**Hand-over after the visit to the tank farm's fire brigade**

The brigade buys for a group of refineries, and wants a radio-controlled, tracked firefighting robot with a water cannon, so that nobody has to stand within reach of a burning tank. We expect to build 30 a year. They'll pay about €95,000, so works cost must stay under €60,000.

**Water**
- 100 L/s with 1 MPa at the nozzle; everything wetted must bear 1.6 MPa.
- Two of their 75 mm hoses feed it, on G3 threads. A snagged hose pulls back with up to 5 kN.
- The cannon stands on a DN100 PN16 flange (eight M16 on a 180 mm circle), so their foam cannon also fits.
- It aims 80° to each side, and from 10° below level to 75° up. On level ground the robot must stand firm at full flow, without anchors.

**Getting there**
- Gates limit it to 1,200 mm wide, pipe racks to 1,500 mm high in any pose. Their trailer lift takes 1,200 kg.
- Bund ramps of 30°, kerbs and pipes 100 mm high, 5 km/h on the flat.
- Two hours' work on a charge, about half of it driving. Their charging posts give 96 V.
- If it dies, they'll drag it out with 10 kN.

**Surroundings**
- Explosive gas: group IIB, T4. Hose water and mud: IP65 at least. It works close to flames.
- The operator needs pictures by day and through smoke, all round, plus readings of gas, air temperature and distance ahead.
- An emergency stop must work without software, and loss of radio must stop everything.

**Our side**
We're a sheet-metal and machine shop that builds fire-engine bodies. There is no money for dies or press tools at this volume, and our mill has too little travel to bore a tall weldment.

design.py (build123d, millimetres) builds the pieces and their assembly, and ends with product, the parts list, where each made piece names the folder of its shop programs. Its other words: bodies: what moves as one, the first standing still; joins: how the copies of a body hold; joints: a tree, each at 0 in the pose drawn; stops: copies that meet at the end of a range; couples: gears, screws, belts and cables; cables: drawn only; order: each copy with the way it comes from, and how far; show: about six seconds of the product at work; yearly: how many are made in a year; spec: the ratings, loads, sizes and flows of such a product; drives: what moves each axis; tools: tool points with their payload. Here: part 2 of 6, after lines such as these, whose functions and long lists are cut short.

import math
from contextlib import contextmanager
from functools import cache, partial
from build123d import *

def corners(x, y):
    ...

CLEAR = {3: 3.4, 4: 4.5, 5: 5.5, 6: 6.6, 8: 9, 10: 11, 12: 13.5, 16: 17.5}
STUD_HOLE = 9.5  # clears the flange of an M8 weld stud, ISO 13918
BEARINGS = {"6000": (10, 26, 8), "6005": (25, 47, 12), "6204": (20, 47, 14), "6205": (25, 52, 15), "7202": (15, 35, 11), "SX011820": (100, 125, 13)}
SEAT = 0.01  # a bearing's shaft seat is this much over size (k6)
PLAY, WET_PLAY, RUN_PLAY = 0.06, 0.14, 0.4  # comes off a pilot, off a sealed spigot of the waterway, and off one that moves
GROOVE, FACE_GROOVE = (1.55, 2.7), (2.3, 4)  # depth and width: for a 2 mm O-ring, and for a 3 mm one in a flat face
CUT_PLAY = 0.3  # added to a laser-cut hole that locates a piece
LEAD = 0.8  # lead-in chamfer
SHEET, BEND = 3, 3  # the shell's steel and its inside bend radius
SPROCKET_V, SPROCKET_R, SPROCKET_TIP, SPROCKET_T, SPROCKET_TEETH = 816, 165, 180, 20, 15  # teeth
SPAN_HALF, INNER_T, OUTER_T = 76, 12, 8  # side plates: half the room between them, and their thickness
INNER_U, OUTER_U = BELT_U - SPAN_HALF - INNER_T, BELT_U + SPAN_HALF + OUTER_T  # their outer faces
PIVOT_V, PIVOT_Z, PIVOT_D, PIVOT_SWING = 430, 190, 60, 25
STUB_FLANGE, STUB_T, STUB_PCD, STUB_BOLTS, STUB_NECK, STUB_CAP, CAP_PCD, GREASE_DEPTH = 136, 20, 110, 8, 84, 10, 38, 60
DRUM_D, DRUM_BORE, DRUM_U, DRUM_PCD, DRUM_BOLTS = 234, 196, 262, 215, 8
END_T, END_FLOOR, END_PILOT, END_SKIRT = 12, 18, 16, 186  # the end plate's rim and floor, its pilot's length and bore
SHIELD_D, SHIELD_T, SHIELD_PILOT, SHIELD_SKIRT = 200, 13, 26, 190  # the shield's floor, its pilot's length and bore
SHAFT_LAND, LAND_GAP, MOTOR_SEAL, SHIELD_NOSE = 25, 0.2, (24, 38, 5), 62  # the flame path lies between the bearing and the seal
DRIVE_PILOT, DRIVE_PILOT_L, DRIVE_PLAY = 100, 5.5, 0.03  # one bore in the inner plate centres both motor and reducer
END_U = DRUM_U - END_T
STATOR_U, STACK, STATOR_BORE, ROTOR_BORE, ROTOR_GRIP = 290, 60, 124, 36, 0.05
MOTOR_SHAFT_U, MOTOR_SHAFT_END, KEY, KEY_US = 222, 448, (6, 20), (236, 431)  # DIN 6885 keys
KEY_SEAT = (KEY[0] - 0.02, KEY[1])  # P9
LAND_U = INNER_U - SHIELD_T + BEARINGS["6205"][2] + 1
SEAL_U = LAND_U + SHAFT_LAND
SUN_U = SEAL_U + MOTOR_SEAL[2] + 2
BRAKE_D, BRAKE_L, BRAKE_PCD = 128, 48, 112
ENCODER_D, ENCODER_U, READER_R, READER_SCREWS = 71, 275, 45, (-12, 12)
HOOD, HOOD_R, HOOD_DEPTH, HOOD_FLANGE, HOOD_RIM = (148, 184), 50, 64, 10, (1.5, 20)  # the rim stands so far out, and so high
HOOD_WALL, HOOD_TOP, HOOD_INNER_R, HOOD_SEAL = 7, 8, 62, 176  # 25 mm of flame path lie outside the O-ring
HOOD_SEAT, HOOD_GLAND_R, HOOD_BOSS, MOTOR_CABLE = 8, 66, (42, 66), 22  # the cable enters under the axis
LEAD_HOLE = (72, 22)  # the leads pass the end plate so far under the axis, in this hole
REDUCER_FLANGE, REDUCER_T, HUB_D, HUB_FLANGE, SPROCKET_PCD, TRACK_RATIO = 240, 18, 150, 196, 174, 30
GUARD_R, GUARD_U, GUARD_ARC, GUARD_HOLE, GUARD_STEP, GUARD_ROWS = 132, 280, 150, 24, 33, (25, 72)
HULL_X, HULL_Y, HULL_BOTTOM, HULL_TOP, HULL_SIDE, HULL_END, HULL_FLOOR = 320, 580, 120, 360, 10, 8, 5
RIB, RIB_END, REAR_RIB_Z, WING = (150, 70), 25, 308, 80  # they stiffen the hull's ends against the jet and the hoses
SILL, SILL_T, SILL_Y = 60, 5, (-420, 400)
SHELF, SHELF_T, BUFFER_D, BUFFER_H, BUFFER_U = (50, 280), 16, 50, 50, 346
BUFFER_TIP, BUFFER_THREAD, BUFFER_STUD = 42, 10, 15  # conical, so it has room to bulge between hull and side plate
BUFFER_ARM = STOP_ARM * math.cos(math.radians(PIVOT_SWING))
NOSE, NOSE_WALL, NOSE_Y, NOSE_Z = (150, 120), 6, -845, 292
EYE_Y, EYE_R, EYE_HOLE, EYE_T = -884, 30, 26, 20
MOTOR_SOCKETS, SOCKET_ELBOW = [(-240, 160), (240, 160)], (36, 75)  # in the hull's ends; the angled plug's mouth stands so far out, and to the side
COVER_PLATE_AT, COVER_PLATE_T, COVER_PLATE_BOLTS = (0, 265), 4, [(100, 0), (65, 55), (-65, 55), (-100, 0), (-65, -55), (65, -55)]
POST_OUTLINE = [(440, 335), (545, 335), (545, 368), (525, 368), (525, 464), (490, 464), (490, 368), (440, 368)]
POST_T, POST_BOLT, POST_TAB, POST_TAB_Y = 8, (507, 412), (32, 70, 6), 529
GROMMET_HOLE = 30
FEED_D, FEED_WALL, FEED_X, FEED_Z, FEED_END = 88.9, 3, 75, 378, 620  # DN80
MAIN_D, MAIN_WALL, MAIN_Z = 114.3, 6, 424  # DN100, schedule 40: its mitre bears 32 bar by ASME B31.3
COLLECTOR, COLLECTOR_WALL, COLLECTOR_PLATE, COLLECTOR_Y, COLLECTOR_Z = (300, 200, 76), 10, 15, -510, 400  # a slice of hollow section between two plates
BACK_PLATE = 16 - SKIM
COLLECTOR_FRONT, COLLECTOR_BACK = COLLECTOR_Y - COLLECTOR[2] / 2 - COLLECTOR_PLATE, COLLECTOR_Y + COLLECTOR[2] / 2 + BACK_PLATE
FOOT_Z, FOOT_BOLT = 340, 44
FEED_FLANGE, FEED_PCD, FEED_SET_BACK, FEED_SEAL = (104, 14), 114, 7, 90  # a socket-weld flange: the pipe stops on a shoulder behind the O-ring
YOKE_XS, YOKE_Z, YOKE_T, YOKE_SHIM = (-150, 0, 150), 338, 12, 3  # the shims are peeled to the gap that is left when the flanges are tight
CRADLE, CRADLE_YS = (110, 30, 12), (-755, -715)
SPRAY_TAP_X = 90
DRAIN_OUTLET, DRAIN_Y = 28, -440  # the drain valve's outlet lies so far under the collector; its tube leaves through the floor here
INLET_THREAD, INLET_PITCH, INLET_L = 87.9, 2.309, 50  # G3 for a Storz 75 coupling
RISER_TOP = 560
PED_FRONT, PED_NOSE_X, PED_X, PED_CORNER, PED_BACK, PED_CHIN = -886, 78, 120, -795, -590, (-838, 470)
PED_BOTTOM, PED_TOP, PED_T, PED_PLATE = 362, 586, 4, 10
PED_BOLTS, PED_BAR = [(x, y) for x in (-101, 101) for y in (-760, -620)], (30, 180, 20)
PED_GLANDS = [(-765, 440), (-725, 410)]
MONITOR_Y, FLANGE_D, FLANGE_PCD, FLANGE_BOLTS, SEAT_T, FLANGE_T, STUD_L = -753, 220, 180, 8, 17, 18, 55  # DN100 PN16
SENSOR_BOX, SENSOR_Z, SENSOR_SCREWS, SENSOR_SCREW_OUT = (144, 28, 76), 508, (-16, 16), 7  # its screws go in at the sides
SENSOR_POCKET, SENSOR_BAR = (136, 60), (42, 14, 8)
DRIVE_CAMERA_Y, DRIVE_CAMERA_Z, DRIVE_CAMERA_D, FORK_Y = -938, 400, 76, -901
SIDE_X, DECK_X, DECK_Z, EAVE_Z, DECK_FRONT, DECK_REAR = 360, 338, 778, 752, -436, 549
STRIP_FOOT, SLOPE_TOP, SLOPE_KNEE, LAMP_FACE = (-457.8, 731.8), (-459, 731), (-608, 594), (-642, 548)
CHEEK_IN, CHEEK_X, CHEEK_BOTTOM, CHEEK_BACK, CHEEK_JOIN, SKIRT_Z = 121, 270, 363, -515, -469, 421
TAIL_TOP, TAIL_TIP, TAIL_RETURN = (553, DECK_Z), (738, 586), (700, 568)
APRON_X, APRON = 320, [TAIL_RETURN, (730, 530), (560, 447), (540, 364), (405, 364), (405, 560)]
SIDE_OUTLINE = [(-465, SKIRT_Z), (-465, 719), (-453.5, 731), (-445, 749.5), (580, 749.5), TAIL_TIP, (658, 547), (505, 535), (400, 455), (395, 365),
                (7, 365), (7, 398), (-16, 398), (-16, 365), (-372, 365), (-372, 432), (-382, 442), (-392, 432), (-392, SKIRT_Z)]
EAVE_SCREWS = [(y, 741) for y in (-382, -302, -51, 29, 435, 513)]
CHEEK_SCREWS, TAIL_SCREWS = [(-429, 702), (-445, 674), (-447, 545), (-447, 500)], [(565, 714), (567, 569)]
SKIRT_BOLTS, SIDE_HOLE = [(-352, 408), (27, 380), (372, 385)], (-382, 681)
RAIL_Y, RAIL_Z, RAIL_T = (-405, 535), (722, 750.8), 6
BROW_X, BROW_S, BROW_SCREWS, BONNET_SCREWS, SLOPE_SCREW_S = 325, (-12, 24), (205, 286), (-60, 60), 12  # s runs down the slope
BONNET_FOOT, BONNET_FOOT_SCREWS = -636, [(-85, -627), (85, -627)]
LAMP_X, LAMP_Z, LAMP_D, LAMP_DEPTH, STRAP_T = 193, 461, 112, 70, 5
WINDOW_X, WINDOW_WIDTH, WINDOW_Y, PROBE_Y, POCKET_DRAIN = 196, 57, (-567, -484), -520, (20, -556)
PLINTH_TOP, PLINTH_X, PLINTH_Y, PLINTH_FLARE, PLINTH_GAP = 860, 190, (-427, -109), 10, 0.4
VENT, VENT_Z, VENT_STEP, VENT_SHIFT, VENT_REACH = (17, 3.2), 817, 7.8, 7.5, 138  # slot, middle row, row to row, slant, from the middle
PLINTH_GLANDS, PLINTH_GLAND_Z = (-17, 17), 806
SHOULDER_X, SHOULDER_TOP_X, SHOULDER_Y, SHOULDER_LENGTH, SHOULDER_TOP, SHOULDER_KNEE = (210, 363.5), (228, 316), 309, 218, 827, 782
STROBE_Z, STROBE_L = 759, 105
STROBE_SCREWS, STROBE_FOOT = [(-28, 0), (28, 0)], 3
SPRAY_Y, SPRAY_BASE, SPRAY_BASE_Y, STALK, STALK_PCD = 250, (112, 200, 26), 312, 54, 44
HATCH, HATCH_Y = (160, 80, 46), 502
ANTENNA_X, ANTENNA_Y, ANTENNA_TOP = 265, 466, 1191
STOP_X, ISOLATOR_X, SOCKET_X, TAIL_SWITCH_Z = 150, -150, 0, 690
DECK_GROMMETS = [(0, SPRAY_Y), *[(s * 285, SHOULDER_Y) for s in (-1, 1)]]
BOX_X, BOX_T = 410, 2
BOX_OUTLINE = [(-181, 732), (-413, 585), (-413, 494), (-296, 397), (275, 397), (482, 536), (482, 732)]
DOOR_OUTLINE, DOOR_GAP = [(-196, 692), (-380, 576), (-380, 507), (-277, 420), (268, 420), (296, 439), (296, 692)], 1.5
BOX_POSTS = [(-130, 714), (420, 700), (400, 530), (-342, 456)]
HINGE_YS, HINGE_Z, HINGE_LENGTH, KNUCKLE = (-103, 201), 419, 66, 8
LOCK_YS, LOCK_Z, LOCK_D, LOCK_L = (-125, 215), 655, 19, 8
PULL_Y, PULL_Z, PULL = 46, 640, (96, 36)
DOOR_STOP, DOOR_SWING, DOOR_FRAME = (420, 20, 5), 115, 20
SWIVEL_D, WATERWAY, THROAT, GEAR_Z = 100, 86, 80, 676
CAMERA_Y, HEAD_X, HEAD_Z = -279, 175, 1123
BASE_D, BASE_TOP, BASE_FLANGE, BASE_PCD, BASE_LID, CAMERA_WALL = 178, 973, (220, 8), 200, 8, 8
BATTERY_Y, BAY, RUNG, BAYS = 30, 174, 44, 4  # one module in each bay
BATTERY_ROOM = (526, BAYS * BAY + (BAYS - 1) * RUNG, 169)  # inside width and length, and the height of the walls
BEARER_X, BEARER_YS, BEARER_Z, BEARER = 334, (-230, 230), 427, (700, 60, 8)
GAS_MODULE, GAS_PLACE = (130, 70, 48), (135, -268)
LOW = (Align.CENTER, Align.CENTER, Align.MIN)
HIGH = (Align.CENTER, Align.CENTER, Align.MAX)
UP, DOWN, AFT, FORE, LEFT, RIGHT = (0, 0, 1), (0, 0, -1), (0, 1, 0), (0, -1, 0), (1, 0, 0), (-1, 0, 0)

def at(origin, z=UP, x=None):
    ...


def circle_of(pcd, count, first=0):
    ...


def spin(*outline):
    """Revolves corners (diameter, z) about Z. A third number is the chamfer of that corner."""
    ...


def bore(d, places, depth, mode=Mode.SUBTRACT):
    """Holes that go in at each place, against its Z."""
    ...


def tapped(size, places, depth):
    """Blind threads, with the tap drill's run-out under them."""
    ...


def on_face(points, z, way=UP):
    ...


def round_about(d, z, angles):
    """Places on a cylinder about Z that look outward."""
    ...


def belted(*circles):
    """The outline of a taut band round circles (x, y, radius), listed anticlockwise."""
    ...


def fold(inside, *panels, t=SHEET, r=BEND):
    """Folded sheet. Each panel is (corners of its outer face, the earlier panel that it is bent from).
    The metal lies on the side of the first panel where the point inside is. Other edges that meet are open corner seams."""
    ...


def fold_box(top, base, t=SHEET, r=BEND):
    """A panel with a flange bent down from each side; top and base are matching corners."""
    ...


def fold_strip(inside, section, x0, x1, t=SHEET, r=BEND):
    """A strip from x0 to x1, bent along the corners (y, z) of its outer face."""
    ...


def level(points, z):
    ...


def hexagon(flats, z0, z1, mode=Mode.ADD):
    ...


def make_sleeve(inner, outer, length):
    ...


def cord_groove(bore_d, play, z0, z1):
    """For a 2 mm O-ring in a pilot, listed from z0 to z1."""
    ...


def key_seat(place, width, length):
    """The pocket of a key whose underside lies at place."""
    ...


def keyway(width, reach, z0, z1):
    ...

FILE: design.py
# ================================================================ track drives
def make_drive_guard():
    width = INNER_U - GUARD_U
    with BuildPart() as guard:
        with BuildSketch(Plane.XZ.rotated((0, 0, -GUARD_ARC / 2))):
            with Locations((GUARD_R, 0)):
                Rectangle(SHEET, width, align=Align.MIN)
        revolve(axis=Axis.Z, revolution_arc=GUARD_ARC)
        bore(GUARD_HOLE, [p for z in GUARD_ROWS for p in round_about(2 * GUARD_R + 10, z, (-GUARD_STEP, 0, GUARD_STEP))], 10)
    return guard.part


def hood_screws():
    return circle_of(DRUM_PCD, DRUM_BOLTS, 22.5)


def make_motor_drum():
    length = INNER_U - DRUM_U
    with BuildPart() as drum:
        spin((DRUM_BORE, GROOVE[0], 0.5), (DRUM_BORE + 2 * GROOVE[1], GROOVE[0]), (DRUM_BORE + 2 * GROOVE[1], 0), (DRUM_D, 0, LEAD),
             (DRUM_D, length, LEAD), (SHIELD_D, length, LEAD), (SHIELD_D, length - SHIELD_PILOT), (DRUM_BORE, length - SHIELD_PILOT, LEAD))
        tapped(10, on_face(circle_of(DRUM_PCD, DRUM_BOLTS), length), 23)
        tapped(8, on_face(hood_screws(), 0, DOWN), 21)
    return drum.part


def make_motor_shield():
    """Z starts on the inner plate. The O-ring lies outside the pilot's flame path, and the seal outside the shaft's, on a shoulder."""
    (shaft, seal, seal_width), seat, pilot = MOTOR_SEAL, BEARINGS["6205"][1], DRIVE_PILOT - DRIVE_PLAY
    land, floor = LAND_U - INNER_U, SEAL_U - INNER_U
    with BuildPart() as shield:
        spin((seat, -SHIELD_T, LEAD), (SHIELD_SKIRT, -SHIELD_T), (SHIELD_SKIRT, -SHIELD_PILOT), (SHIELD_D - PLAY, -SHIELD_PILOT, LEAD),
             *cord_groove(SHIELD_D, PLAY, -1.5 - GROOVE[1], -1.5), (SHIELD_D - PLAY, 0, 0.5), (pilot, 0), (pilot, DRIVE_PILOT_L, LEAD), (SHIELD_NOSE, DRIVE_PILOT_L),
             (SHIELD_NOSE, floor + seal_width + 0.5, LEAD), (seal, floor + seal_width + 0.5, 0.5), (seal, floor), (shaft + LAND_GAP, floor), (shaft + LAND_GAP, land),
             (44, land), (44, land - 1), (seat, land - 1))
    return shield.part


def make_motor_end_plate():
    (_, seat, width), end = BEARINGS["6204"], END_T + END_PILOT
    with BuildPart() as plate:
        spin((31, 0), (DRUM_D, 0, 0.5), (DRUM_D, END_T, 0.5), (DRUM_BORE - PLAY, END_T), (DRUM_BORE - PLAY, end, 0.5), (END_SKIRT, end), (END_SKIRT, END_FLOOR),
             (seat, END_FLOOR, LEAD), (seat, END_FLOOR - width - 0.3), (31, END_FLOOR - width - 0.3))  # the shaft has room to grow
        bore(CLEAR[8], on_face(hood_screws(), END_T), END_T)
        bore(LEAD_HOLE[1], [at((0, -LEAD_HOLE[0], END_FLOOR))], END_FLOOR)
        bore(6, on_face(circle_of(BRAKE_PCD, 3), END_FLOOR), END_FLOOR)  # M6
        tapped(4, on_face([(-READER_R, y) for y in READER_SCREWS], END_FLOOR), 11)
    return plate.part


def make_motor_shaft():
    """Z is u."""
    small, large, stub = BEARINGS["6204"][0] + SEAT, BEARINGS["6205"][0] + SEAT, 20 - PLAY / 2
    rear, front = END_U + END_FLOOR, INNER_U - SHIELD_T
    with BuildPart() as shaft:
        spin((0, MOTOR_SHAFT_U), (stub, MOTOR_SHAFT_U, LEAD), (stub, END_U + 2), (small, END_U + 2), (small, rear), (25 - PLAY, rear, 0.5), (25 - PLAY, STATOR_U - 7), (42, STATOR_U - 7),
             (42, STATOR_U), (ROTOR_BORE + ROTOR_GRIP, STATOR_U), (ROTOR_BORE + ROTOR_GRIP, STATOR_U + STACK, LEAD), (31, STATOR_U + STACK), (31, front),
             (large, front), (large, LAND_U - 1), (MOTOR_SEAL[0], LAND_U - 1), (MOTOR_SEAL[0], SUN_U, 0.5), (stub, SUN_U), (stub, MOTOR_SHAFT_END, LEAD), (0, MOTOR_SHAFT_END))
        for u in KEY_US:
            key_seat(at((6.5, 0, u), LEFT, UP), *KEY_SEAT)
    return shaft.part


def hood_body(inset, corner, z0, z1, edge):
    with BuildPart() as body:
        with BuildSketch(Plane.XY.offset(z0)):
            RectangleRounded(HOOD[0] - 2 * inset, HOOD[1] - 2 * inset, corner)
        extrude(amount=z1 - z0, taper=2)
        fillet(body.edges().group_by(Axis.Z)[-1], edge)
    return body.part


def hood_outside(stock=0):
    boss, top = HOOD_BOSS
    with BuildPart() as hood:
        add(hood_body(0, HOOD_R, 0, HOOD_DEPTH, 12))
        add(hood_body(-HOOD_RIM[0], HOOD_R + HOOD_RIM[0], 0, HOOD_RIM[1], 1.2))
        spin((0, -stock), (DRUM_D + 0.08 * stock, -stock), (DRUM_D - 0.8, HOOD_FLANGE), (0, HOOD_FLANGE))
        fillet(hood.faces().filter_by(Plane.XY).filter_by(lambda f: abs(f.center().Z - HOOD_FLANGE) < 0.01)[0].inner_wires()[0].edges(), 2.5)
        with Locations((0, HOOD_GLAND_R, top - 20)):
            Cone(boss / 2 + 1, boss / 2 - stock / 20, 20 + stock, align=LOW)
    return hood.part


def hood_inside():
    return hood_body(HOOD_WALL, HOOD_INNER_R, 0, HOOD_DEPTH - HOOD_TOP, 4)


def make_brake_hood():
    """Its faced flange lies on the end plate, metal to metal. Y points down."""
    depth, width = FACE_GROOVE
    with BuildPart() as hood:
        add(hood_outside())
        add(hood_inside(), mode=Mode.SUBTRACT)
        add(make_sleeve(HOOD_SEAL + 3 - width, HOOD_SEAL + 3 + width, depth), mode=Mode.SUBTRACT)
        bore(15, on_face(hood_screws(), HOOD_RIM[1]), HOOD_RIM[1] - HOOD_SEAT)  # spot faces
        bore(CLEAR[8], on_face(hood_screws(), HOOD_FLANGE), HOOD_FLANGE)
        bore(32, [at((0, HOOD_GLAND_R, HOOD_BOSS[1]))], 16)  # M32 x 1.5
    return hood.part


def make_stator():
    with BuildPart() as stator:
        spin((STATOR_BORE, 0), (130, 0), (130, -11, 4), (184, -11, 4), (184, 0), (DRUM_BORE + 0.08, 0, LEAD), (DRUM_BORE + 0.08, STACK, LEAD), (184, STACK), (184, STACK + 11, 4), (130, STACK + 11, 4), (130, STACK), (STATOR_BORE, STACK))
    return stator.part


def make_brake_body():
    with BuildPart() as body:
        spin((100, 0), (BRAKE_D, 0), (BRAKE_D, 18), (BRAKE_D - 2, 18), (BRAKE_D - 2, 20), (BRAKE_D, 20), (BRAKE_D, BRAKE_L, 1.5), (43, BRAKE_L), (43, 10), (100, 10))
        bore(CLEAR[6], on_face(circle_of(BRAKE_PCD, 3), BRAKE_L), BRAKE_L)
    return body.part


def make_brake_rotor():
    with BuildPart() as rotor:
        spin((20, 0.2), (99, 0.2), (99, 9.8), (42, 9.8), (42, 26), (20, 26))
        keyway(KEY[0], 12.8, 0, 26)
    return rotor.part


def make_encoder_reader():
    with BuildPart() as reader:
        Box(2 * READER_R - ENCODER_D - 1, 34, ENCODER_U + 8 - END_U - END_FLOOR, align=LOW)
        with Locations(*[(0, y) for y in READER_SCREWS]):
            Hole(CLEAR[4] / 2)
    return reader.part


def make_reducer_housing():
    """Z starts on the inner plate. The motor's nose stands in its input side."""
    pilot, recess = DRIVE_PILOT - DRIVE_PLAY, SUN_U - INNER_U - INNER_T
    with BuildPart() as housing:
        spin((SHIELD_NOSE + 2, -DRIVE_PILOT_L), (pilot, -DRIVE_PILOT_L, LEAD), (pilot, 0), (REDUCER_FLANGE, 0), (REDUCER_FLANGE, REDUCER_T, 1), (120, REDUCER_T), (120, 109), (41, 109),
             (41, recess), (SHIELD_NOSE + 2, recess))
        bore(CLEAR[10], on_face(circle_of(DRUM_PCD, DRUM_BOLTS), REDUCER_T), REDUCER_T)
    return housing.part


def make_reducer_hub():
    seat = SPAN_HALF - SPROCKET_T / 2
    with BuildPart() as hub:
        spin((120.1, REDUCER_T + 0.1), (HUB_D, REDUCER_T + 0.1), (HUB_D, seat - 18), (HUB_FLANGE, seat - 18, 1), (HUB_FLANGE, seat, 1), (HUB_D, seat), (HUB_D, 140, 3), (56, 140), (56, 143, 1), (0, 143), (0, 110), (120.1, 110))
        hexagon(24, 143, 150)  # turned over, this cap frees the hub from the gears, and the robot can be towed
        bore(12, on_face(circle_of(SPROCKET_PCD, DRUM_BOLTS), seat), 18)
    return hub.part


def make_reducer_sun():
    mouth, floor = (u - INNER_U - INNER_T for u in (SUN_U, MOTOR_SHAFT_END + 4))
    with BuildPart() as sun:
        spin((20, mouth), (40.9, mouth), (40.9, 109.5), (0, 109.5), (0, floor), (20, floor))
        keyway(KEY[0], 12.8, mouth, floor)
    return sun.part


# ================================================================ frame
def make_hull_side():
    with BuildPart() as side:
        with BuildSketch():
            with Locations((0, (HULL_TOP + HULL_BOTTOM) / 2)):
                RectangleRounded(2 * HULL_Y + 20, HULL_TOP - HULL_BOTTOM, 5)
            with Locations((-PIVOT_V, PIVOT_Z), (PIVOT_V, PIVOT_Z)):
                Circle((PIVOT_D + CUT_PLAY) / 2, mode=Mode.SUBTRACT)
                with Locations(*circle_of(STUB_PCD, STUB_BOLTS, 22.5)):
                    Circle(5, mode=Mode.SUBTRACT)  # M10
            with Locations(COVER_PLATE_AT):
                SlotOverall(160, 90, mode=Mode.SUBTRACT)  # for washing out the hull
                with Locations(*COVER_PLATE_BOLTS):
                    Circle(4, mode=Mode.SUBTRACT)  # M8
        extrude(amount=HULL_SIDE / 2, both=True)
    return side.part


def make_hull_cover():
    with BuildPart() as cover:
        with BuildSketch():
            add(belted(*[(*bolt, 14) for bolt in COVER_PLATE_BOLTS]))
            with Locations(*COVER_PLATE_BOLTS):
                Circle(CLEAR[8] / 2, mode=Mode.SUBTRACT)
        extrude(amount=COVER_PLATE_T)
    return cover.part


def make_rear_post():
    """It steadies the apron."""
    with BuildPart() as post:
        with BuildSketch():
            Polygon(*POST_OUTLINE, align=None)
            fillet(vertices().group_by(Axis.Y)[0] + vertices().group_by(Axis.Y)[1], 5)
            with Locations(POST_BOLT):
                Circle(CLEAR[10] / 2, mode=Mode.SUBTRACT)  # wide for its M8 bolt
        extrude(amount=POST_T / 2, both=True)
    return post.part


def make_post_tab():
    with BuildPart() as tab:
        with BuildSketch():
            RectangleRounded(*POST_TAB[:2], 4)
        extrude(amount=POST_TAB[2])
    return tab.part


def make_hull_floor():
    with BuildPart() as floor:
        with BuildSketch():
            Rectangle(2 * (HULL_X - HULL_SIDE), 2 * HULL_Y)
            with Locations(*corners(HULL_X - 45, HULL_Y - 40)):
                Circle(8, mode=Mode.SUBTRACT)  # drains
            with Locations((0, DRAIN_Y)):
                Circle(GROMMET_HOLE / 2, mode=Mode.SUBTRACT)
            with Locations((0, BATTERY_Y)):
                RectangleRounded(BATTERY_ROOM[0] - 70, BATTERY_ROOM[1] - 30, 30, mode=Mode.SUBTRACT)  # the battery box is the floor here
        extrude(amount=HULL_FLOOR)
    return floor.part


def hull_end_outline():
    with BuildSketch() as outline:
        with Locations((0, HULL_BOTTOM + HULL_FLOOR)):
            Rectangle(2 * (HULL_X - HULL_SIDE), HULL_TOP - HULL_BOTTOM - HULL_FLOOR, align=(Align.CENTER, Align.MIN))
        with Locations(*MOTOR_SOCKETS):
            Circle(16.25, mode=Mode.SUBTRACT)
    return outline.sketch


def make_hull_front():
    with BuildPart() as plate:
        with BuildSketch():
            add(hull_end_outline())
            with Locations(*[(side * (COLLECTOR[0] / 2 + FOOT_BOLT), FOOT_Z) for side in (-1, 1)]):
                Circle(4, mode=Mode.SUBTRACT)  # M8
        extrude(amount=HULL_END)
    return plate.part


def make_hull_rear():
    with BuildPart() as plate:
        with BuildSketch():
            add(hull_end_outline())
            with Locations((-FEED_X, FEED_Z), (FEED_X, FEED_Z)):
                Circle(FEED_D / 2 + 1, mode=Mode.SUBTRACT)
            with Locations(*[(x, YOKE_Z) for x in YOKE_XS]):
                Circle(4, mode=Mode.SUBTRACT)  # M8
        extrude(amount=HULL_END)
    return plate.part


def make_hull_rib():
    half = [(HULL_X - HULL_SIDE, 0), (HULL_X - HULL_SIDE, RIB_END), (RIB[0] / 2, RIB[1])]
    with BuildPart() as rib:
        with BuildSketch():
            Polygon(*half, *[(-x, y) for x, y in half[::-1]], align=None)
        extrude(amount=HULL_END)
    return rib.part


def make_sill(hand):
    """The angle that carries a side panel. Its heel is the origin, and X points inboard."""
    with BuildPart() as sill:
        with BuildSketch(Plane.XZ.offset(hand * SILL_Y[0])):
            Polygon((0, 0), (SILL, 0), (SILL, SILL_T), (SILL_T, SILL_T), (SILL_T, SILL), (0, SILL), align=None)
        extrude(amount=SILL_Y[1] - SILL_Y[0], dir=(0, -hand, 0))
        bore(CLEAR[8], [at((0, -hand * y, z - HULL_TOP), RIGHT) for y, z in SKIRT_BOLTS], SILL_T)
        bore(CLEAR[10], on_face([(SIDE_X - SHEET - BEARER_X, y) for y in BEARER_YS], SILL_T), SILL_T)
    return sill.part


def make_left_sill():
    return make_sill(1)


def make_right_sill():
    return make_sill(-1)


def make_buffer_shelf():
    with BuildPart() as shelf:
        with BuildSketch():
            with Locations((SHELF[0] / 2, 0)):
                Rectangle(*SHELF)
            fillet(vertices().group_by(Axis.X)[-1], 12)
            with Locations((BUFFER_U - HULL_X, -BUFFER_ARM), (BUFFER_U - HULL_X, BUFFER_ARM)):
                Circle(BUFFER_THREAD / 2, mode=Mode.SUBTRACT)
        extrude(amount=SHELF_T)
    return shelf.part


def make_buffer():
    with BuildPart() as buffer:
        spin((0, -BUFFER_STUD), (BUFFER_THREAD, -BUFFER_STUD), (BUFFER_THREAD, 0), (BUFFER_D, 0), (BUFFER_TIP, BUFFER_H, 2), (0, BUFFER_H))
    return buffer.part


def box_tube(width, height, wall, length):
    """Along Z from 0, with a rolled tube's corners."""
    with BuildSketch() as section:
        RectangleRounded(width, height, 2 * wall)
        RectangleRounded(width - 2 * wall, height - 2 * wall, wall, mode=Mode.SUBTRACT)
    extrude(section.sketch, amount=length)


def make_nose_beam():
    with BuildPart() as beam:
        box_tube(*NOSE, NOSE_WALL, -HULL_Y - NOSE_Y)
    return beam.part


def make_nose_plate():
    with BuildPart() as plate:
        with BuildSketch():
            RectangleRounded(*NOSE, 2 * NOSE_WALL)
            with Locations((0, 14 - NOSE[1] / 2)):
                Circle(4, mode=Mode.SUBTRACT)  # vent and drain
        extrude(amount=HULL_END)
    return plate.part


def make_tow_eye():
    with BuildPart() as eye:
        with BuildSketch():
            Circle(EYE_R)
            Rectangle(NOSE_Y - HULL_END - EYE_Y, 2 * EYE_R, align=(Align.MIN, Align.CENTER))
            Circle(EYE_HOLE / 2, mode=Mode.SUBTRACT)
        extrude(amount=EYE_T / 2, both=True)
    return eye.part


# ================================================================ pedestal
def pedestal_plan(front, back):
    nose = PED_NOSE_X + (PED_X - PED_NOSE_X) * (front - PED_FRONT) / (PED_CORNER - PED_FRONT)
    return [(-PED_X, back), (-PED_X, PED_CORNER), (-nose, front), (nose, front), (PED_X, PED_CORNER), (PED_X, back)]


def make_pedestal_floor():
    with BuildPart() as floor:
        with BuildSketch():
            wing = [(HULL_X - HULL_SIDE, -HULL_Y - RIB_END), (HULL_X - HULL_SIDE, -HULL_Y)]
            Polygon(*pedestal_plan(PED_CHIN[0], -HULL_Y - WING), *wing, *[(-x, y) for x, y in wing[::-1]], align=None)
            with Locations(*PED_BOLTS):
                Circle(CLEAR[10] / 2, mode=Mode.SUBTRACT)
        extrude(amount=PED_PLATE)
    return floor.part


def chin_hole():
    """For the driving camera's lead."""
    return at((0, *between((PED_FRONT, PED_CHIN[1]), (PED_CHIN[0], PED_BOTTOM), 1, DRIVE_CAMERA_Z)), (0, PED_BOTTOM - PED_CHIN[1], PED_FRONT - PED_CHIN[0]))

def make_pedestal_wall():
    top, low = level(pedestal_plan(PED_FRONT, PED_BACK), PED_TOP - PED_PLATE), level(pedestal_plan(PED_CHIN[0], PED_BACK), PED_BOTTOM)
    chin = level([p[:2] for p in top[2:4]], PED_CHIN[1])
    with BuildPart() as wall:
        fold((0, MONITOR_Y, SENSOR_Z), ([top[2], top[3], chin[1], chin[0]], None), ([top[1], top[2], chin[0], low[2], low[1]], 0), ([top[4], top[3], chin[1], low[3], low[4]], 0),
             ([top[5], top[4], low[4], low[5]], 2), ([chin[0], chin[1], low[3], low[2]], 0), t=PED_T, r=PED_T)
        bore(GROMMET_HOLE, [at((0, PED_FRONT, SENSOR_Z), FORE), chin_hole()], PED_T)
    return wall.part


def make_pedestal_side():
    front = PED_CORNER + 1.7  # it meets the wall's inner edge
    with BuildPart() as side:
        with BuildSketch():
            with Locations((front, PED_BOTTOM)):
                Rectangle(PED_BACK - front, PED_TOP - PED_PLATE - PED_BOTTOM, align=Align.MIN)
            with Locations(*PED_GLANDS):
                Circle(10, mode=Mode.SUBTRACT)  # M20 x 1.5
        extrude(amount=PED_T / 2, both=True)
    return side.part


def make_pedestal_top():
    with BuildPart() as top:
        with BuildSketch():
            Polygon(*pedestal_plan(PED_FRONT, PED_BACK), align=None)
            with Locations((0, MONITOR_Y)):
                Circle(62, mode=Mode.SUBTRACT)
                with Locations(*circle_of(FLANGE_PCD, FLANGE_BOLTS, 22.5)):
                    Circle(9, mode=Mode.SUBTRACT)
            with Locations(*BONNET_FOOT_SCREWS):
                Circle(2.5, mode=Mode.SUBTRACT)  # M5
        extrude(amount=PED_PLATE)
    return top.part


def make_pedestal_bar():
    with BuildPart() as bar:
        with BuildSketch():
            RectangleRounded(*PED_BAR[:2], 3)
            with Locations(*[(0, (PED_BOLTS[1][1] - PED_BOLTS[0][1]) * k / 2) for k in (-1, 1)]):
                Circle(5, mode=Mode.SUBTRACT)  # M10
        extrude(amount=PED_BAR[2])
    return bar.part


def make_monitor_seat():
    with BuildPart() as seat:
        spin((118, 0), (FLANGE_D, 0), (FLANGE_D, SEAT_T, 1), (118, SEAT_T, 1))
        bore(16, on_face(circle_of(FLANGE_PCD, FLANGE_BOLTS, 22.5), SEAT_T), SEAT_T)  # M16
    return seat.part


def sensor_screws():
    return [at((side * SENSOR_BOX[0] / 2, y, SENSOR_SCREW_OUT), (side, 0, 0)) for side in (-1, 1) for y in SENSOR_SCREWS]


def make_sensor_box():
    """Z points forward from the pedestal."""
    width, depth, height = SENSOR_BOX
    with BuildPart() as box:
        with BuildSketch():
            RectangleRounded(width, height, 5)
        extrude(amount=depth)
        with BuildSketch():
            RectangleRounded(*SENSOR_POCKET, 8.5)
        extrude(amount=depth - 8, mode=Mode.SUBTRACT)
        bore(30, [at((0, 0, depth))], 8)  # M30 x 1.5
        bore(CLEAR[4], sensor_screws(), 6)
        bore(5, [at((x, -height / 2, PED_FRONT - FORK_Y), FORE) for x in (-14, 14)], 12)  # M5
    return box.part


def make_sensor_bar():
    with BuildPart() as bar:
        with BuildSketch():
            Rectangle(*SENSOR_BAR[:2])
            with Locations(*[(x, 0) for x in SENSOR_SCREWS]):
                Circle(2, mode=Mode.SUBTRACT)  # M4
        extrude(amount=-SENSOR_BAR[2])
    return bar.part


def make_ranger():
    with BuildPart() as ranger:
        spin((0, -14), (30, -14), (30, 0), (38, 0), (38, 18), (62, 22), (62, 46, 2), (52, 46), (52, 44), (0, 44))
    return ranger.part


def make_camera_fork():
    """Its origin is the camera's pivot, which runs along Y."""
    half, rise = DRIVE_CAMERA_D / 2 + SHEET, SENSOR_Z - SENSOR_BOX[2] / 2 - DRIVE_CAMERA_Z
    with BuildPart() as fork:
        fold_strip((0, 0, 0), [(-half, -12), (-half, rise), (half, rise), (half, -12)], -12, 12)
        bore(CLEAR[6], [at((0, half, 0), AFT)], 2 * half)
        bore(CLEAR[5], on_face([(0, -14), (0, 14)], rise), SHEET)
    return fork.part


def make_drive_camera():
    """Z points forward from its pivot."""
    d, front = DRIVE_CAMERA_D, FORK_Y - DRIVE_CAMERA_Y
    with BuildPart() as camera:
        spin((0, -26), (d - 10, -26, 3), (d - 10, front - 12), (d, front - 12), (d, front, 1.5), (54, front), (50, front - 6), (0, front - 6))
        pivots = round_about(d, 0, (0, 180))
        bore(18, pivots, 10, Mode.ADD)
        bore(6, pivots, 11)
    return camera.part


def make_disc(d, t):
    with BuildPart() as disc:
        Cylinder(d / 2, t, align=LOW)
    return disc.part


# ================================================================ waterway
def make_collector():
    """Z points forward and Y up."""
    width, height, depth = COLLECTOR
    with BuildPart() as collector:
        box_tube(width, height, COLLECTOR_WALL, depth)
        bore(20, [at((SPRAY_TAP_X, height / 2, depth / 2), AFT), at((0, -height / 2, depth / 2), FORE)], COLLECTOR_WALL)  # M20 x 1.5: spray and drain
    return collector.part


def collector_plate(t, port, places, stock=0):
    with BuildPart() as plate:
        with BuildSketch(Plane.XY.offset(-stock)):
            RectangleRounded(*COLLECTOR[:2], 2 * COLLECTOR_WALL)
            with Locations(*[(x, z - COLLECTOR_Z) for x, z in places]):
                Circle(port / 2, mode=Mode.SUBTRACT)
        extrude(amount=t + stock)
    return plate.part


def make_collector_front():
    return collector_plate(COLLECTOR_PLATE, MAIN_D - 2 * MAIN_WALL, [(0, MAIN_Z)])


def make_collector_back(stock=0):
    """It is ground after welding, for the feed flanges' O-rings."""
    return collector_plate(BACK_PLATE, FEED_D - 2 * FEED_WALL, [(-FEED_X, FEED_Z), (FEED_X, FEED_Z)], stock)


def make_collector_foot():
    """Welded on the collector, and bolted to the hull's front plate."""
    reach = COLLECTOR_Y + HULL_Y - HULL_END
    with BuildPart() as foot:
        fold_strip((0, 30, 30), [(0, reach + 30), (0, 0), (62, 0)], -17, 17, t=6, r=12)
        bore(CLEAR[10], [at((0, FOOT_BOLT, 6))], 6)  # wide for its M8 screw: the cradles set the height
    return foot.part


def make_feed_pipe():
    return make_sleeve(FEED_D - 2 * FEED_WALL, FEED_D, FEED_END - COLLECTOR_BACK - FEED_SET_BACK)


def feed_flange_blank(stock=0):
    with BuildPart() as blank:
        with BuildSketch(Plane.XY.offset(-stock)):
            RectangleRounded(FEED_FLANGE[0], FEED_FLANGE[0], 11)
            Circle(FEED_D / 2 - FEED_WALL, mode=Mode.SUBTRACT)
        extrude(amount=FEED_FLANGE[1] + stock)
    return blank.part


def make_feed_flange():
    with BuildPart() as flange:
        add(feed_flange_blank())
        bore(STUD_HOLE, on_face(circle_of(FEED_PCD, 4, 45), FEED_FLANGE[1]), FEED_FLANGE[1])
        bore(FEED_D + CUT_PLAY, [at((0, 0, FEED_FLANGE[1]))], FEED_FLANGE[1] - FEED_SET_BACK)
        add(make_sleeve(FEED_SEAL + 3 - FACE_GROOVE[1], FEED_SEAL + 3 + FACE_GROOVE[1], FACE_GROOVE[0]), mode=Mode.SUBTRACT)
    return flange.part


def make_cradle():
    """It carries the water's thrust from the bend down to the nose beam."""
    with BuildPart() as cradle:
        with BuildSketch():
            Rectangle(*CRADLE[:2], align=(Align.CENTER, Align.MIN))
            with Locations((0, MAIN_Z - PED_BOTTOM)):
                Circle(MAIN_D / 2, mode=Mode.SUBTRACT)
        extrude(amount=CRADLE[2])
    return cradle.part


def mitred_pipe(length):
    with BuildPart() as pipe:
        add(make_sleeve(MAIN_D - 2 * MAIN_WALL, MAIN_D, length + MAIN_D))
        split(bisect_by=Plane((0, 0, length), z_dir=(1, 0, 1)), keep=Keep.BOTTOM)
    return pipe.part


def make_outlet_pipe():
    return mitred_pipe(COLLECTOR_FRONT - MONITOR_Y)


def make_riser_pipe():
    return mitred_pipe(RISER_TOP - MAIN_Z)


def seal_groove(d, z, play=WET_PLAY):
    """For a 3 mm O-ring in a shaft of diameter d, centred on z, listed upward."""
    return [(d - play, z - 2), (d - 4.7, z - 2), (d - 4.7, z + 2), (d - play, z + 2)]


def make_riser_spigot():
    top = PED_TOP + SEAT_T + 24 - RISER_TOP
    with BuildPart() as spigot:
        spin((MAIN_D - 2 * MAIN_WALL, 0), (MAIN_D, 0), (MAIN_D, 30), (SWIVEL_D - WET_PLAY, 36), *seal_groove(SWIVEL_D, top - 10), (SWIVEL_D - WET_PLAY, top, 1), (WATERWAY, top), (WATERWAY, 30))
    return spigot.part


def make_inlet_nipple():
    with BuildPart() as nipple:
        spin((76, 0), (96, 0, 2), (96, 20), (82, 20), (82, 26), (INLET_THREAD, 26), (INLET_THREAD, INLET_L, 2), (76, INLET_L))
    return nipple.part


def make_hose_coupling():
    """Storz 75 (B) with a G3 thread and a check valve. Z starts at its mouth on the nipple."""
    with BuildPart() as coupling:
        spin((INLET_THREAD, 0), (104, 0, 2), (104, 62), (126, 68), (126, 98, 2), (90, 98), (90, 90), (65, 90), (65, 60), (76, 52), (76, INLET_L - 28), (INLET_THREAD, INLET_L - 28))
        with Locations((0, -52, 98), (0, 52, 98)):
            Box(26, 12, 14, align=LOW)  # claws
    return coupling.part


def make_pipe_yoke():
    """It takes the hoses' drag to the hull."""
    with BuildPart() as yoke:
        with BuildSketch():
            with Locations((0, YOKE_Z - 18)):
                RectangleRounded(2 * YOKE_XS[-1] + 36, 2 * (FEED_Z - YOKE_Z + 18), 10, align=(Align.CENTER, Align.MIN))
            with Locations((-FEED_X, FEED_Z), (FEED_X, FEED_Z)):
                Circle((FEED_D + CUT_PLAY) / 2, mode=Mode.SUBTRACT)
            with Locations(*[(x, YOKE_Z) for x in YOKE_XS]):
                Circle(CLEAR[10] / 2, mode=Mode.SUBTRACT)  # wide for its M8 screws
        extrude(amount=YOKE_T)
    return yoke.part


def hose_barb(root, way):
    """For a tube 15 x 12, from its collar to its bore."""
    return [(d, root + way * z, *edge) for d, z, *edge in ((15, 0), (15, 4), (11.6, 4), (11.6, 13), (12.6, 13), (12.6, 18, 1), (9, 18))]


def make_spray_valve():
    with BuildPart() as valve:
        spin((9, -COLLECTOR_WALL), (20, -COLLECTOR_WALL), (20, 0), (30, 0), (30, 12), (44, 12), (44, 52, 2), (26, 52), (26, 70, 1), (15, 70), (15, 52), (9, 52))
        with Locations((0, 21, 32)):
            Box(34, 46, 36, align=(Align.CENTER, Align.MIN, Align.CENTER))  # the coil
    return valve.part


def make_drain_valve():
    """It sits at the waterway's lowest point. The pump's pressure shuts it, as drawn, and its spring opens it when the hoses go slack. The outlet looks along X."""
    outlet = at((34, 0, DRAIN_OUTLET), LEFT)
    with BuildPart() as valve:
        spin((12, -COLLECTOR_WALL), (20, -COLLECTOR_WALL), (20, 0), (26, 0), (26, 10), (30, 12), (30, DRAIN_OUTLET + 16, 2), (0, DRAIN_OUTLET + 16), (0, 10), (12, 10))
        hexagon(27, 0, 8)
        bore(24, [outlet], 34, Mode.ADD)
        bore(15, [outlet], 18)  # push-in fitting
    return valve.part


# ================================================================ shell
def between(a, b, k, value):
    """The point on the line from a to b whose coordinate k has this value."""
    f = (value - a[k]) / (b[k] - a[k])
    return tuple(p + f * (q - p) for p, q in zip(a, b))


def on_slope(y):
    return between(SLOPE_TOP, SLOPE_KNEE, 0, y)


def on_tail(z):
    return between(TAIL_TOP, TAIL_TIP, 1, z)


SLOPE = Plane((0, *SLOPE_TOP), x_dir=LEFT, z_dir=(0, SLOPE_KNEE[1] - SLOPE_TOP[1], SLOPE_TOP[0] - SLOPE_KNEE[0]))
TAIL = Plane((0, *on_tail(TAIL_SWITCH_Z)), x_dir=LEFT, z_dir=(0, TAIL_TOP[1] - TAIL_TIP[1], TAIL_TIP[0] - TAIL_TOP[0]))
BODY_MIDDLE = (0, 0, 600)


def slope_screws(xs):
    return [SLOPE.location * Pos(x, -SLOPE_SCREW_S) for x in xs]


def beside(x, points):
    return [(x, y, z) for y, z in points]


def across(half, a, b):
    return [(-half, *a), (half, *a), (half, *b), (-half, *b)]


def outward(side, x, points):
    return [at((side * x, y, z), (side, 0, 0)) for y, z in points]


def make_side_panel():
    with BuildPart() as panel:
        with BuildSketch():
            Polygon(*SIDE_OUTLINE[::-1], align=None)
            for size, points in ((CLEAR[5], EAVE_SCREWS + CHEEK_SCREWS + TAIL_SCREWS), (CLEAR[6], BOX_POSTS), (CLEAR[8], SKIRT_BOLTS), (16, [SIDE_HOLE])):
                with Locations(*points):
                    Circle(size / 2, mode=Mode.SUBTRACT)
            add(door_outline(-DOOR_FRAME), mode=Mode.SUBTRACT)  # the way to the control box's plugs
        extrude(amount=SHEET / 2, both=True)
    return panel.part


def module_holes(length):
    return [(side * (length / 2 - 7), 0) for side in (-1, 1)]


def gas_place():
    return Pos(*GAS_PLACE, DECK_Z) * Rot(0, 0, 90)


def make_deck():
    front, eave, rear = (DECK_FRONT, DECK_Z), between((DECK_FRONT, DECK_Z), STRIP_FOOT, 1, EAVE_Z), (DECK_REAR, DECK_Z)
    with BuildPart() as deck:
        fold(BODY_MIDDLE, (across(DECK_X, front, rear), None),
             *[([(s * DECK_X, *front), (s * DECK_X, *rear), (s * SIDE_X, on_tail(EAVE_Z)[0] - 6, EAVE_Z), (s * SIDE_X, *eave)], 0) for s in (-1, 1)],
             (beside(DECK_X, [front]) + beside(SIDE_X, [eave, STRIP_FOOT]) + beside(-SIDE_X, [STRIP_FOOT, eave]) + beside(-DECK_X, [front]), 0))
        with BuildSketch(Plane.XY.offset(DECK_Z)):
            with Locations((-20, CAMERA_Y)):
                RectangleRounded(210, 240, 20)  # under the plinth
            with Locations(*DECK_GROMMETS):
                Circle(GROMMET_HOLE / 2)
            with Locations((-ANTENNA_X, ANTENNA_Y), (ANTENNA_X, ANTENNA_Y)):
                Circle(8.25)
            with Locations((0, HATCH_Y)):
                SlotOverall(110, 40)
        extrude(amount=-SHEET, mode=Mode.SUBTRACT)
        bore(CLEAR[5], [gas_place() * Pos(*p) for p in module_holes(GAS_MODULE[0])], SHEET)
    return deck.part


def make_deck_rail():
    with BuildPart() as rail:
        with BuildSketch():
            with Locations((RAIL_Y[0], RAIL_Z[0])):
                Rectangle(RAIL_Y[1] - RAIL_Y[0], RAIL_Z[1] - RAIL_Z[0], align=Align.MIN)
            with Locations(*EAVE_SCREWS):
                Circle(2.5, mode=Mode.SUBTRACT)  # M5
        extrude(amount=RAIL_T / 2, both=True)
    return rail.part


def make_brow_bar():
    with BuildPart() as bar:
        with BuildSketch():
            with Locations((0, -sum(BROW_S) / 2)):
                Rectangle(2 * BROW_X, BROW_S[1] - BROW_S[0])
            with Locations(*[(x, -SLOPE_SCREW_S) for x in (*BROW_SCREWS, *[-x for x in BROW_SCREWS], *BONNET_SCREWS)]):
                Circle(2.5, mode=Mode.SUBTRACT)  # M5
        extrude(amount=RAIL_T)
    return bar.part


def make_left_cheek():
    out, foot = SIDE_X - SHEET, (LAMP_FACE[0], CHEEK_BOTTOM)
    front = lambda a, b: beside(CHEEK_IN, [a]) + beside(CHEEK_X, [a, b]) + beside(CHEEK_IN, [b])
    back, join = [on_slope(CHEEK_BACK), (CHEEK_BACK, SKIRT_Z)], [on_slope(CHEEK_JOIN), (CHEEK_JOIN, SKIRT_Z)]
    with BuildPart() as cheek:
        fold((LAMP_X, CHEEK_BACK, LAMP_Z), (front(foot, LAMP_FACE), None), (front(LAMP_FACE, SLOPE_KNEE), 0),
             (beside(CHEEK_IN, [SLOPE_TOP, SLOPE_KNEE]) + beside(CHEEK_X, [SLOPE_KNEE, back[0]]) + beside(out, [join[0], SLOPE_TOP]), 1),
             (beside(CHEEK_X, [foot, LAMP_FACE, SLOPE_KNEE, *back, (CHEEK_BACK - 20, CHEEK_BOTTOM)]), 0),
             (beside(CHEEK_X, back) + beside(out, join[::-1]), 3),
             (beside(out, [*join, (-422, SKIRT_Z), (-415, 716), (-461, 712)]), 4))
        bore(LAMP_D + 4, [at((LAMP_X, LAMP_FACE[0], LAMP_Z), FORE)], SHEET)
        with BuildSketch(Plane((WINDOW_X, *on_slope(sum(WINDOW_Y) / 2)), LEFT, SLOPE.z_dir)):
            RectangleRounded(WINDOW_WIDTH, math.dist(*map(on_slope, WINDOW_Y)), 2)
        extrude(amount=-SHEET, mode=Mode.SUBTRACT)
        bore(CLEAR[5], slope_screws(BROW_SCREWS), SHEET)
        bore(CLEAR[5], outward(1, out, CHEEK_SCREWS), SHEET)
    return cheek.part


def make_right_cheek():
    with BuildPart() as cheek:
        add(mirror(make_left_cheek(), Plane.YZ, mode=Mode.PRIVATE))
    return cheek.part


def under_slope(y):
    return y, on_slope(y)[1] - SHEET / SLOPE.z_dir.Z - 0.1


POCKET_FLOOR = under_slope(WINDOW_Y[0] - 2)[1]


POCKET_HALF, POCKET_BACK = WINDOW_WIDTH / 2 + SHEET + 1, WINDOW_Y[1] + 7
POCKET = [(POCKET_BACK, under_slope(POCKET_BACK - SHEET)[1]), (POCKET_BACK, POCKET_FLOOR - SHEET), (WINDOW_Y[0] - 2, POCKET_FLOOR - SHEET),
          under_slope(WINDOW_Y[0] + 2), under_slope(POCKET_BACK - 12)]


def make_probe_pocket():
    with BuildPart() as pocket:
        fold((0, PROBE_Y, POCKET_FLOOR + 10), (across(POCKET_HALF, *POCKET[:2]), None), (across(POCKET_HALF, *POCKET[1:3]), 0), (beside(-POCKET_HALF, POCKET), 0))
        bore(12.5, [at((0, PROBE_Y, POCKET_FLOOR))], SHEET)
        bore(4, on_face([POCKET_DRAIN], POCKET_FLOOR), SHEET)  # M4
    return pocket.part


def make_pocket_side():
    with BuildPart() as side:
        with BuildSketch():
            Polygon(*POCKET[::-1], align=None)
        extrude(amount=SHEET)
    return side.part


def make_probe():
    with BuildPart() as probe:
        spin((0, -10), (12, -10), (12, 0), (22, 0), (22, 6), (18, 6), (18, 50), (20, 50), (20, 58), (11, 58), (11, 64), (14, 64), (14, 72, 2), (0, 72))
    return probe.part


def make_lamp_strap():
    reach = CHEEK_X - SHEET - LAMP_X
    with BuildPart() as strap:
        fold_strip((0, 0, 20), [(-20, 0), (reach, 0), (reach, 40)], -20, 20, t=STRAP_T, r=STRAP_T)
        bore(CLEAR[10], [at((0, 0, STRAP_T))], STRAP_T)
    return strap.part


def make_lamp():
    """Z points forward from its back."""
    with BuildPart() as lamp:
        spin((0, 0), (84, 0, 4), (LAMP_D, 40), (LAMP_D, LAMP_DEPTH, 2), (LAMP_D - 16, LAMP_DEPTH), (LAMP_D - 16, LAMP_DEPTH - 8), (60, 30), (0, 30))
        bore(10, [at((0, 0, 0), DOWN)], 18)
        bore(14, on_face(circle_of(LAMP_D + 8, 12, 15), LAMP_DEPTH), 12)  # scallops in the bezel
        with Locations(*circle_of(30, 3, 90)):
            with Locations((0, 0, 30)):
                Cone(13, 9, 12, align=LOW)  # the LEDs' optics
    return lamp.part


def make_bonnet():
    level_z = PED_TOP + SHEET
    with BuildPart() as bonnet:
        fold_strip((0, -500, 500), [SLOPE_TOP, between(SLOPE_TOP, SLOPE_KNEE, 1, level_z), (BONNET_FOOT, level_z)], 0.5 - CHEEK_IN, CHEEK_IN - 0.5)
        bore(CLEAR[5], slope_screws(BONNET_SCREWS) + on_face(BONNET_FOOT_SCREWS, level_z), SHEET)
    return bonnet.part


def make_tail_panel():
    half, eave = SIDE_X - SHEET, on_tail(748)
    with BuildPart() as tail:
        fold(BODY_MIDDLE, (beside(DECK_X, [TAIL_TOP]) + beside(half, [eave, TAIL_TIP]) + beside(-half, [TAIL_TIP, eave]) + beside(-DECK_X, [TAIL_TOP]), None),
             (across(half, TAIL_TIP, TAIL_RETURN), 0), *[(beside(x, [eave, TAIL_TIP, TAIL_RETURN, (545, 552), (545, 748)]), 0) for x in (-half, half)])
        bore(CLEAR[5], outward(-1, half, TAIL_SCREWS) + outward(1, half, TAIL_SCREWS), SHEET)
        bore(32.5, [TAIL.location * Pos(SOCKET_X, 0)], SHEET)
        bore(22.5, [TAIL.location * Pos(x, 0) for x in (STOP_X, ISOLATOR_X)], SHEET)  # IEC 60947-5-1 panel holes
    return tail.part


def apron_bolts(x=APRON_X):
    return outward(-1, x, [POST_BOLT]) + outward(1, x, [POST_BOLT])


def make_apron():
    with BuildPart() as apron:
        fold(BODY_MIDDLE, (across(APRON_X, *APRON[1:3]), None), (across(APRON_X, *APRON[:2]), 0), *[(beside(x, APRON), 0) for x in (-APRON_X, APRON_X)])
        bore(CLEAR[8], apron_bolts(), SHEET)
    return apron.part


def vent_slots():
    with BuildSketch() as slots:
        with Locations(*[(side * (VENT_REACH - VENT_SHIFT * abs(row - 3.5)), (row - 3.5) * VENT_STEP) for side in (-1, 1) for row in range(8)]):
            SlotOverall(*VENT)
    return slots.sketch


def plinth_wall(normal, origin, z):
    """The plane of a flared wall at height z; origin is on its top edge."""
    rise = PLINTH_TOP - DECK_Z - PLINTH_GAP
    n = Vector(normal)
    return Plane(Vector(*origin, z) + n * (PLINTH_FLARE * (PLINTH_TOP - z) / rise), x_dir=Vector(UP).cross(n), z_dir=n * rise + Vector(UP) * PLINTH_FLARE)


def plinth_glands():
    return [plinth_wall(FORE, (x, PLINTH_Y[0]), PLINTH_GLAND_Z).location for x in PLINTH_GLANDS]


def make_plinth():
    middle, half = sum(PLINTH_Y) / 2, (PLINTH_Y[1] - PLINTH_Y[0]) / 2
    outline = lambda grow: [(x, middle + y) for x, y in corners(PLINTH_X + grow, half + grow)]
    with BuildPart() as plinth:
        fold_box(level(outline(0), PLINTH_TOP), level(outline(PLINTH_FLARE), DECK_Z + PLINTH_GAP))
        for side in (-1, 1):
            extrude(plinth_wall((side, 0, 0), (side * PLINTH_X, middle), VENT_Z) * vent_slots(), amount=-SHEET, mode=Mode.SUBTRACT)
        bore(16.5, plinth_glands(), SHEET)
        bore(CLEAR[8], [Pos(0, CAMERA_Y) * p for p in on_face(circle_of(BASE_PCD, 4, 45), PLINTH_TOP)], SHEET)
    return plinth.part


def make_shoulder():
    (inner, outer), half = SHOULDER_X, SHOULDER_LENGTH / 2
    section = [(inner, DECK_Z + 1.2), (SHOULDER_TOP_X[0], SHOULDER_TOP), (SHOULDER_TOP_X[1], SHOULDER_TOP), (outer, SHOULDER_KNEE), (outer, EAVE_Z + 2)]
    ends = lambda y, points: [(x, y, z) for x, z in points]
    strip = lambda k: ends(-half, section[k:k + 2]) + ends(half, section[k:k + 2][::-1])
    with BuildPart() as shoulder:
        fold((280, 0, DECK_Z), (strip(1), None), (strip(0), 0), (strip(2), 0),
             (ends(-half, section[3:]) + [(outer, 12 - half, 738), (outer, half - 12, 738)] + ends(half, section[:2:-1]), 2),
             *[(ends(y, section + [(SIDE_X - 1.5, EAVE_Z + 2), (DECK_X + 0.2, DECK_Z + 0.2)]), 0) for y in (-half, half)])
        seat = at((outer, 0, STROBE_Z), LEFT, AFT)
        bore(8.5, [seat], SHEET)
        bore(3, [seat * Pos(*p) for p in STROBE_SCREWS], SHEET)  # M3
    return shoulder.part


def make_strobe():
    """Z points away from its wall."""
    with BuildPart() as strobe:
        with Locations((0, 0, 21)):
            Cylinder(17, STROBE_L, rotation=(0, 90, 0))
        fillet(strobe.edges().filter_by(GeomType.CIRCLE), 5)
        with BuildSketch():
            SlotOverall(74, 16)
        extrude(amount=8)
        Cylinder(4, 5, align=HIGH)  # the lead's nipple
        with Locations(*on_face(STROBE_SCREWS, 38)):
            CounterBoreHole(CLEAR[3] / 2, 3.2, 38 - STROBE_FOOT)
    return strobe.part


def low_cover(size):
    x, y, height = size
    fold_box(level(corners(x / 2, y / 2), height), level(corners(x / 2, y / 2), 0))


def make_spray_base():
    with BuildPart() as base:
        low_cover(SPRAY_BASE)
        top = Pos(0, SPRAY_Y - SPRAY_BASE_Y)
        bore(22, [top * at((0, 0, SPRAY_BASE[2]))], SHEET)
        bore(3, [top * p for p in on_face(circle_of(STALK_PCD, 4, 45), SPRAY_BASE[2])], SHEET)  # M3
    return base.part


def make_aerial_cover():
    with BuildPart() as cover:
        low_cover(HATCH)
    return cover.part


def make_spray_stalk():
    with BuildPart() as stalk:
        spin(*hose_barb(0, -1)[::-1], (58, 0), (58, 4, 0.5), (26, 4), (26, STALK, 1), (17, STALK), (17, STALK + 3), (20, STALK + 3), (20, STALK + 16, 1), (9, STALK + 16))
        bore(CLEAR[3], on_face(circle_of(STALK_PCD, 4, 45), 4), 4)
    return stalk.part


def make_spray_head():
    with BuildPart() as head:
        spin((20, 0), (43, 0, 4), (43, 26), (45, 26), (45, 56, 2), (36, 58), (36, 68), (70, 68, 2), (70, 101, 5), (0, 101), (0, 88), (10, 88), (10, 17), (20, 17))
        bore(3, round_about(70, 82, range(0, 360, 45)), 31)  # its jets
    return head.part


def make_antenna():
    length = ANTENNA_TOP - DECK_Z
    with BuildPart() as antenna:
        spin((0, -14), (16, -14), (16, 0), (26, 0), (26, 6), (19, 8), (19, 96), (21, 96), (21, 126), (19, 126), (18, length - 70), (22, length - 60), (22, length, 2), (0, length))
    return antenna.part


def make_panel_nut(size, flats, height):
    with BuildPart() as nut:
        hexagon(flats, 0, height)
        Hole(size / 2)
    return nut.part


def make_panel_switch(head, height, neck):
    with BuildPart() as switch:
        spin((0, -neck), (22, -neck), (22, 0), (32, 0), (32, 12), (24, 12), (24, height - 16), (head, height - 14), (head, height, 5), (0, height))
    return switch.part


def make_charge_socket():
    with BuildPart() as socket:
        spin((0, -16), (32, -16), (32, 0), (66, 0), (66, 4), (54, 4), (54, 14), (62, 14, 1), (62, 32, 3), (0, 32))
    return socket.part


def make_contact_block(width, depth, neck=22):
    """It clamps on a switch's neck from behind the panel."""
    with BuildPart() as block:
        Box(width, width, depth, align=LOW)
        bore(neck, [at((0, 0, 0), DOWN)], 14)
    return block.part


# ================================================================ side boxes
def door_outline(grow=0):
    with BuildSketch() as outline:
        Polygon(*DOOR_OUTLINE, align=None)
        if grow:
            offset(amount=grow, kind=Kind.INTERSECTION)
        fillet(vertices(), 6 + max(grow, 0))
    return outline.sketch


def make_left_box():
    with BuildPart() as box:
        fold_box(beside(BOX_X, BOX_OUTLINE), beside(SIDE_X, BOX_OUTLINE), t=BOX_T, r=BOX_T)
        extrude(Plane.YZ.offset(BOX_X) * door_outline(DOOR_GAP), amount=-BOX_T, mode=Mode.SUBTRACT)
    return box.part


def make_right_box():
    with BuildPart() as box:
        add(mirror(make_left_box(), Plane.YZ, mode=Mode.PRIVATE))
    return box.part


def make_box_post():
    with BuildPart() as post:
        spin((0, 0), (14, 0, 0.5), (14, BOX_X - BOX_T - SIDE_X, 0.5), (0, BOX_X - BOX_T - SIDE_X))
        tapped(6, [at((0, 0, 0), DOWN)], 13)
    return post.part


def make_door():
    with BuildPart() as door:
        with BuildSketch():
            add(door_outline())
            with Locations(*[(y, LOCK_Z) for y in LOCK_YS]):
                Circle((LOCK_D + CUT_PLAY) / 2, mode=Mode.SUBTRACT)
            with Locations((PULL_Y, PULL_Z)):
                RectangleRounded(*PULL, 2, mode=Mode.SUBTRACT)
        extrude(amount=BOX_T / 2, both=True)
    return door.part


def make_door_stop():
    with BuildPart() as stop:
        with BuildSketch():
            RectangleRounded(*DOOR_STOP[:2], 3)
        extrude(amount=DOOR_STOP[2])
    return stop.part


def make_hinge_leaf(moving):
    """Z is the pin, X points away from the wall and Y up."""
    r, third = KNUCKLE / 2, HINGE_LENGTH / 6
    with BuildPart() as leaf:
        with Locations((-r - 0.2, 0, 0)):
            Box(3, 19, HINGE_LENGTH, align=(Align.MIN, Align.MIN if moving else Align.MAX, Align.CENTER))
        Cylinder(r + 1.5, HINGE_LENGTH, mode=Mode.SUBTRACT)
        for z, length in [(0, 2 * third - 0.4)] if moving else [(-2 * third, 2 * third), (2 * third, 2 * third)]:
            with Locations((0, 0, z)):
                Cylinder(r, length)
                with Locations((-r - 0.2, 0, 0)):
                    Box(3, 8, length, align=(Align.MIN, Align.MIN if moving else Align.MAX, Align.CENTER))
        Cylinder(2.05 if moving else 2, HINGE_LENGTH, mode=Mode.SUBTRACT if moving else Mode.ADD)
    return leaf.part


def make_lock_body():
    with BuildPart() as body:
        spin((12.1, -LOCK_L), (LOCK_D, -LOCK_L), (LOCK_D, 0), (25, 0), (25, 4, 2), (15.1, 4), (15.1, 0), (12.1, 0))
    return body.part


def make_lock_plug():
    with BuildPart() as plug:
        spin((0, -LOCK_L), (12, -LOCK_L), (12, 0.05), (15, 0.05), (15, 4), (0, 4))
        with Locations((0, 0, -LOCK_L)):
            Box(7, 7, 1.9, align=HIGH)
        with Locations((0, 0, 4)):
            Box(8, 1.6, 4, align=HIGH, mode=Mode.SUBTRACT)
        bore(4, [at((0, 0, -LOCK_L - 1.9), DOWN)], 7)
    return plug.part


def make_lock_cam():
    with BuildPart() as cam:
        with BuildSketch():
            with Locations((18, 0)):
                SlotCenterToCenter(36, 18)
            Rectangle(7.1, 7.1, mode=Mode.SUBTRACT)
        extrude(amount=2)
    return cam.part


def make_door_pull():
    with BuildPart() as pull:
        with BuildSketch():
            RectangleRounded(PULL[0] + 18, PULL[1] + 14, 5)
        extrude(amount=5)
        chamfer(pull.edges().group_by(Axis.Z)[-1], 4)
        with BuildSketch():
            RectangleRounded(PULL[0] - 0.2, PULL[1] - 0.2, 2)
        extrude(amount=-20)
        with Locations((0, 0, -BOX_T)):
            Box(PULL[0] + 1, 14, 3, align=HIGH)  # its barbs
        with BuildSketch(Plane.XY.offset(5)):
            RectangleRounded(PULL[0] - 5, PULL[1] - 5, 2)
        extrude(amount=-23, mode=Mode.SUBTRACT)
        with Locations((0, PULL[1] / 2, 5)):
            Box(PULL[0], 10, 3, align=(Align.CENTER, Align.MAX, Align.MAX))  # the lip for the fingers
    return pull.part


# ================================================================ worm gears
def lead_angle(module, worm_d):
    return math.degrees(math.atan(module / worm_d))
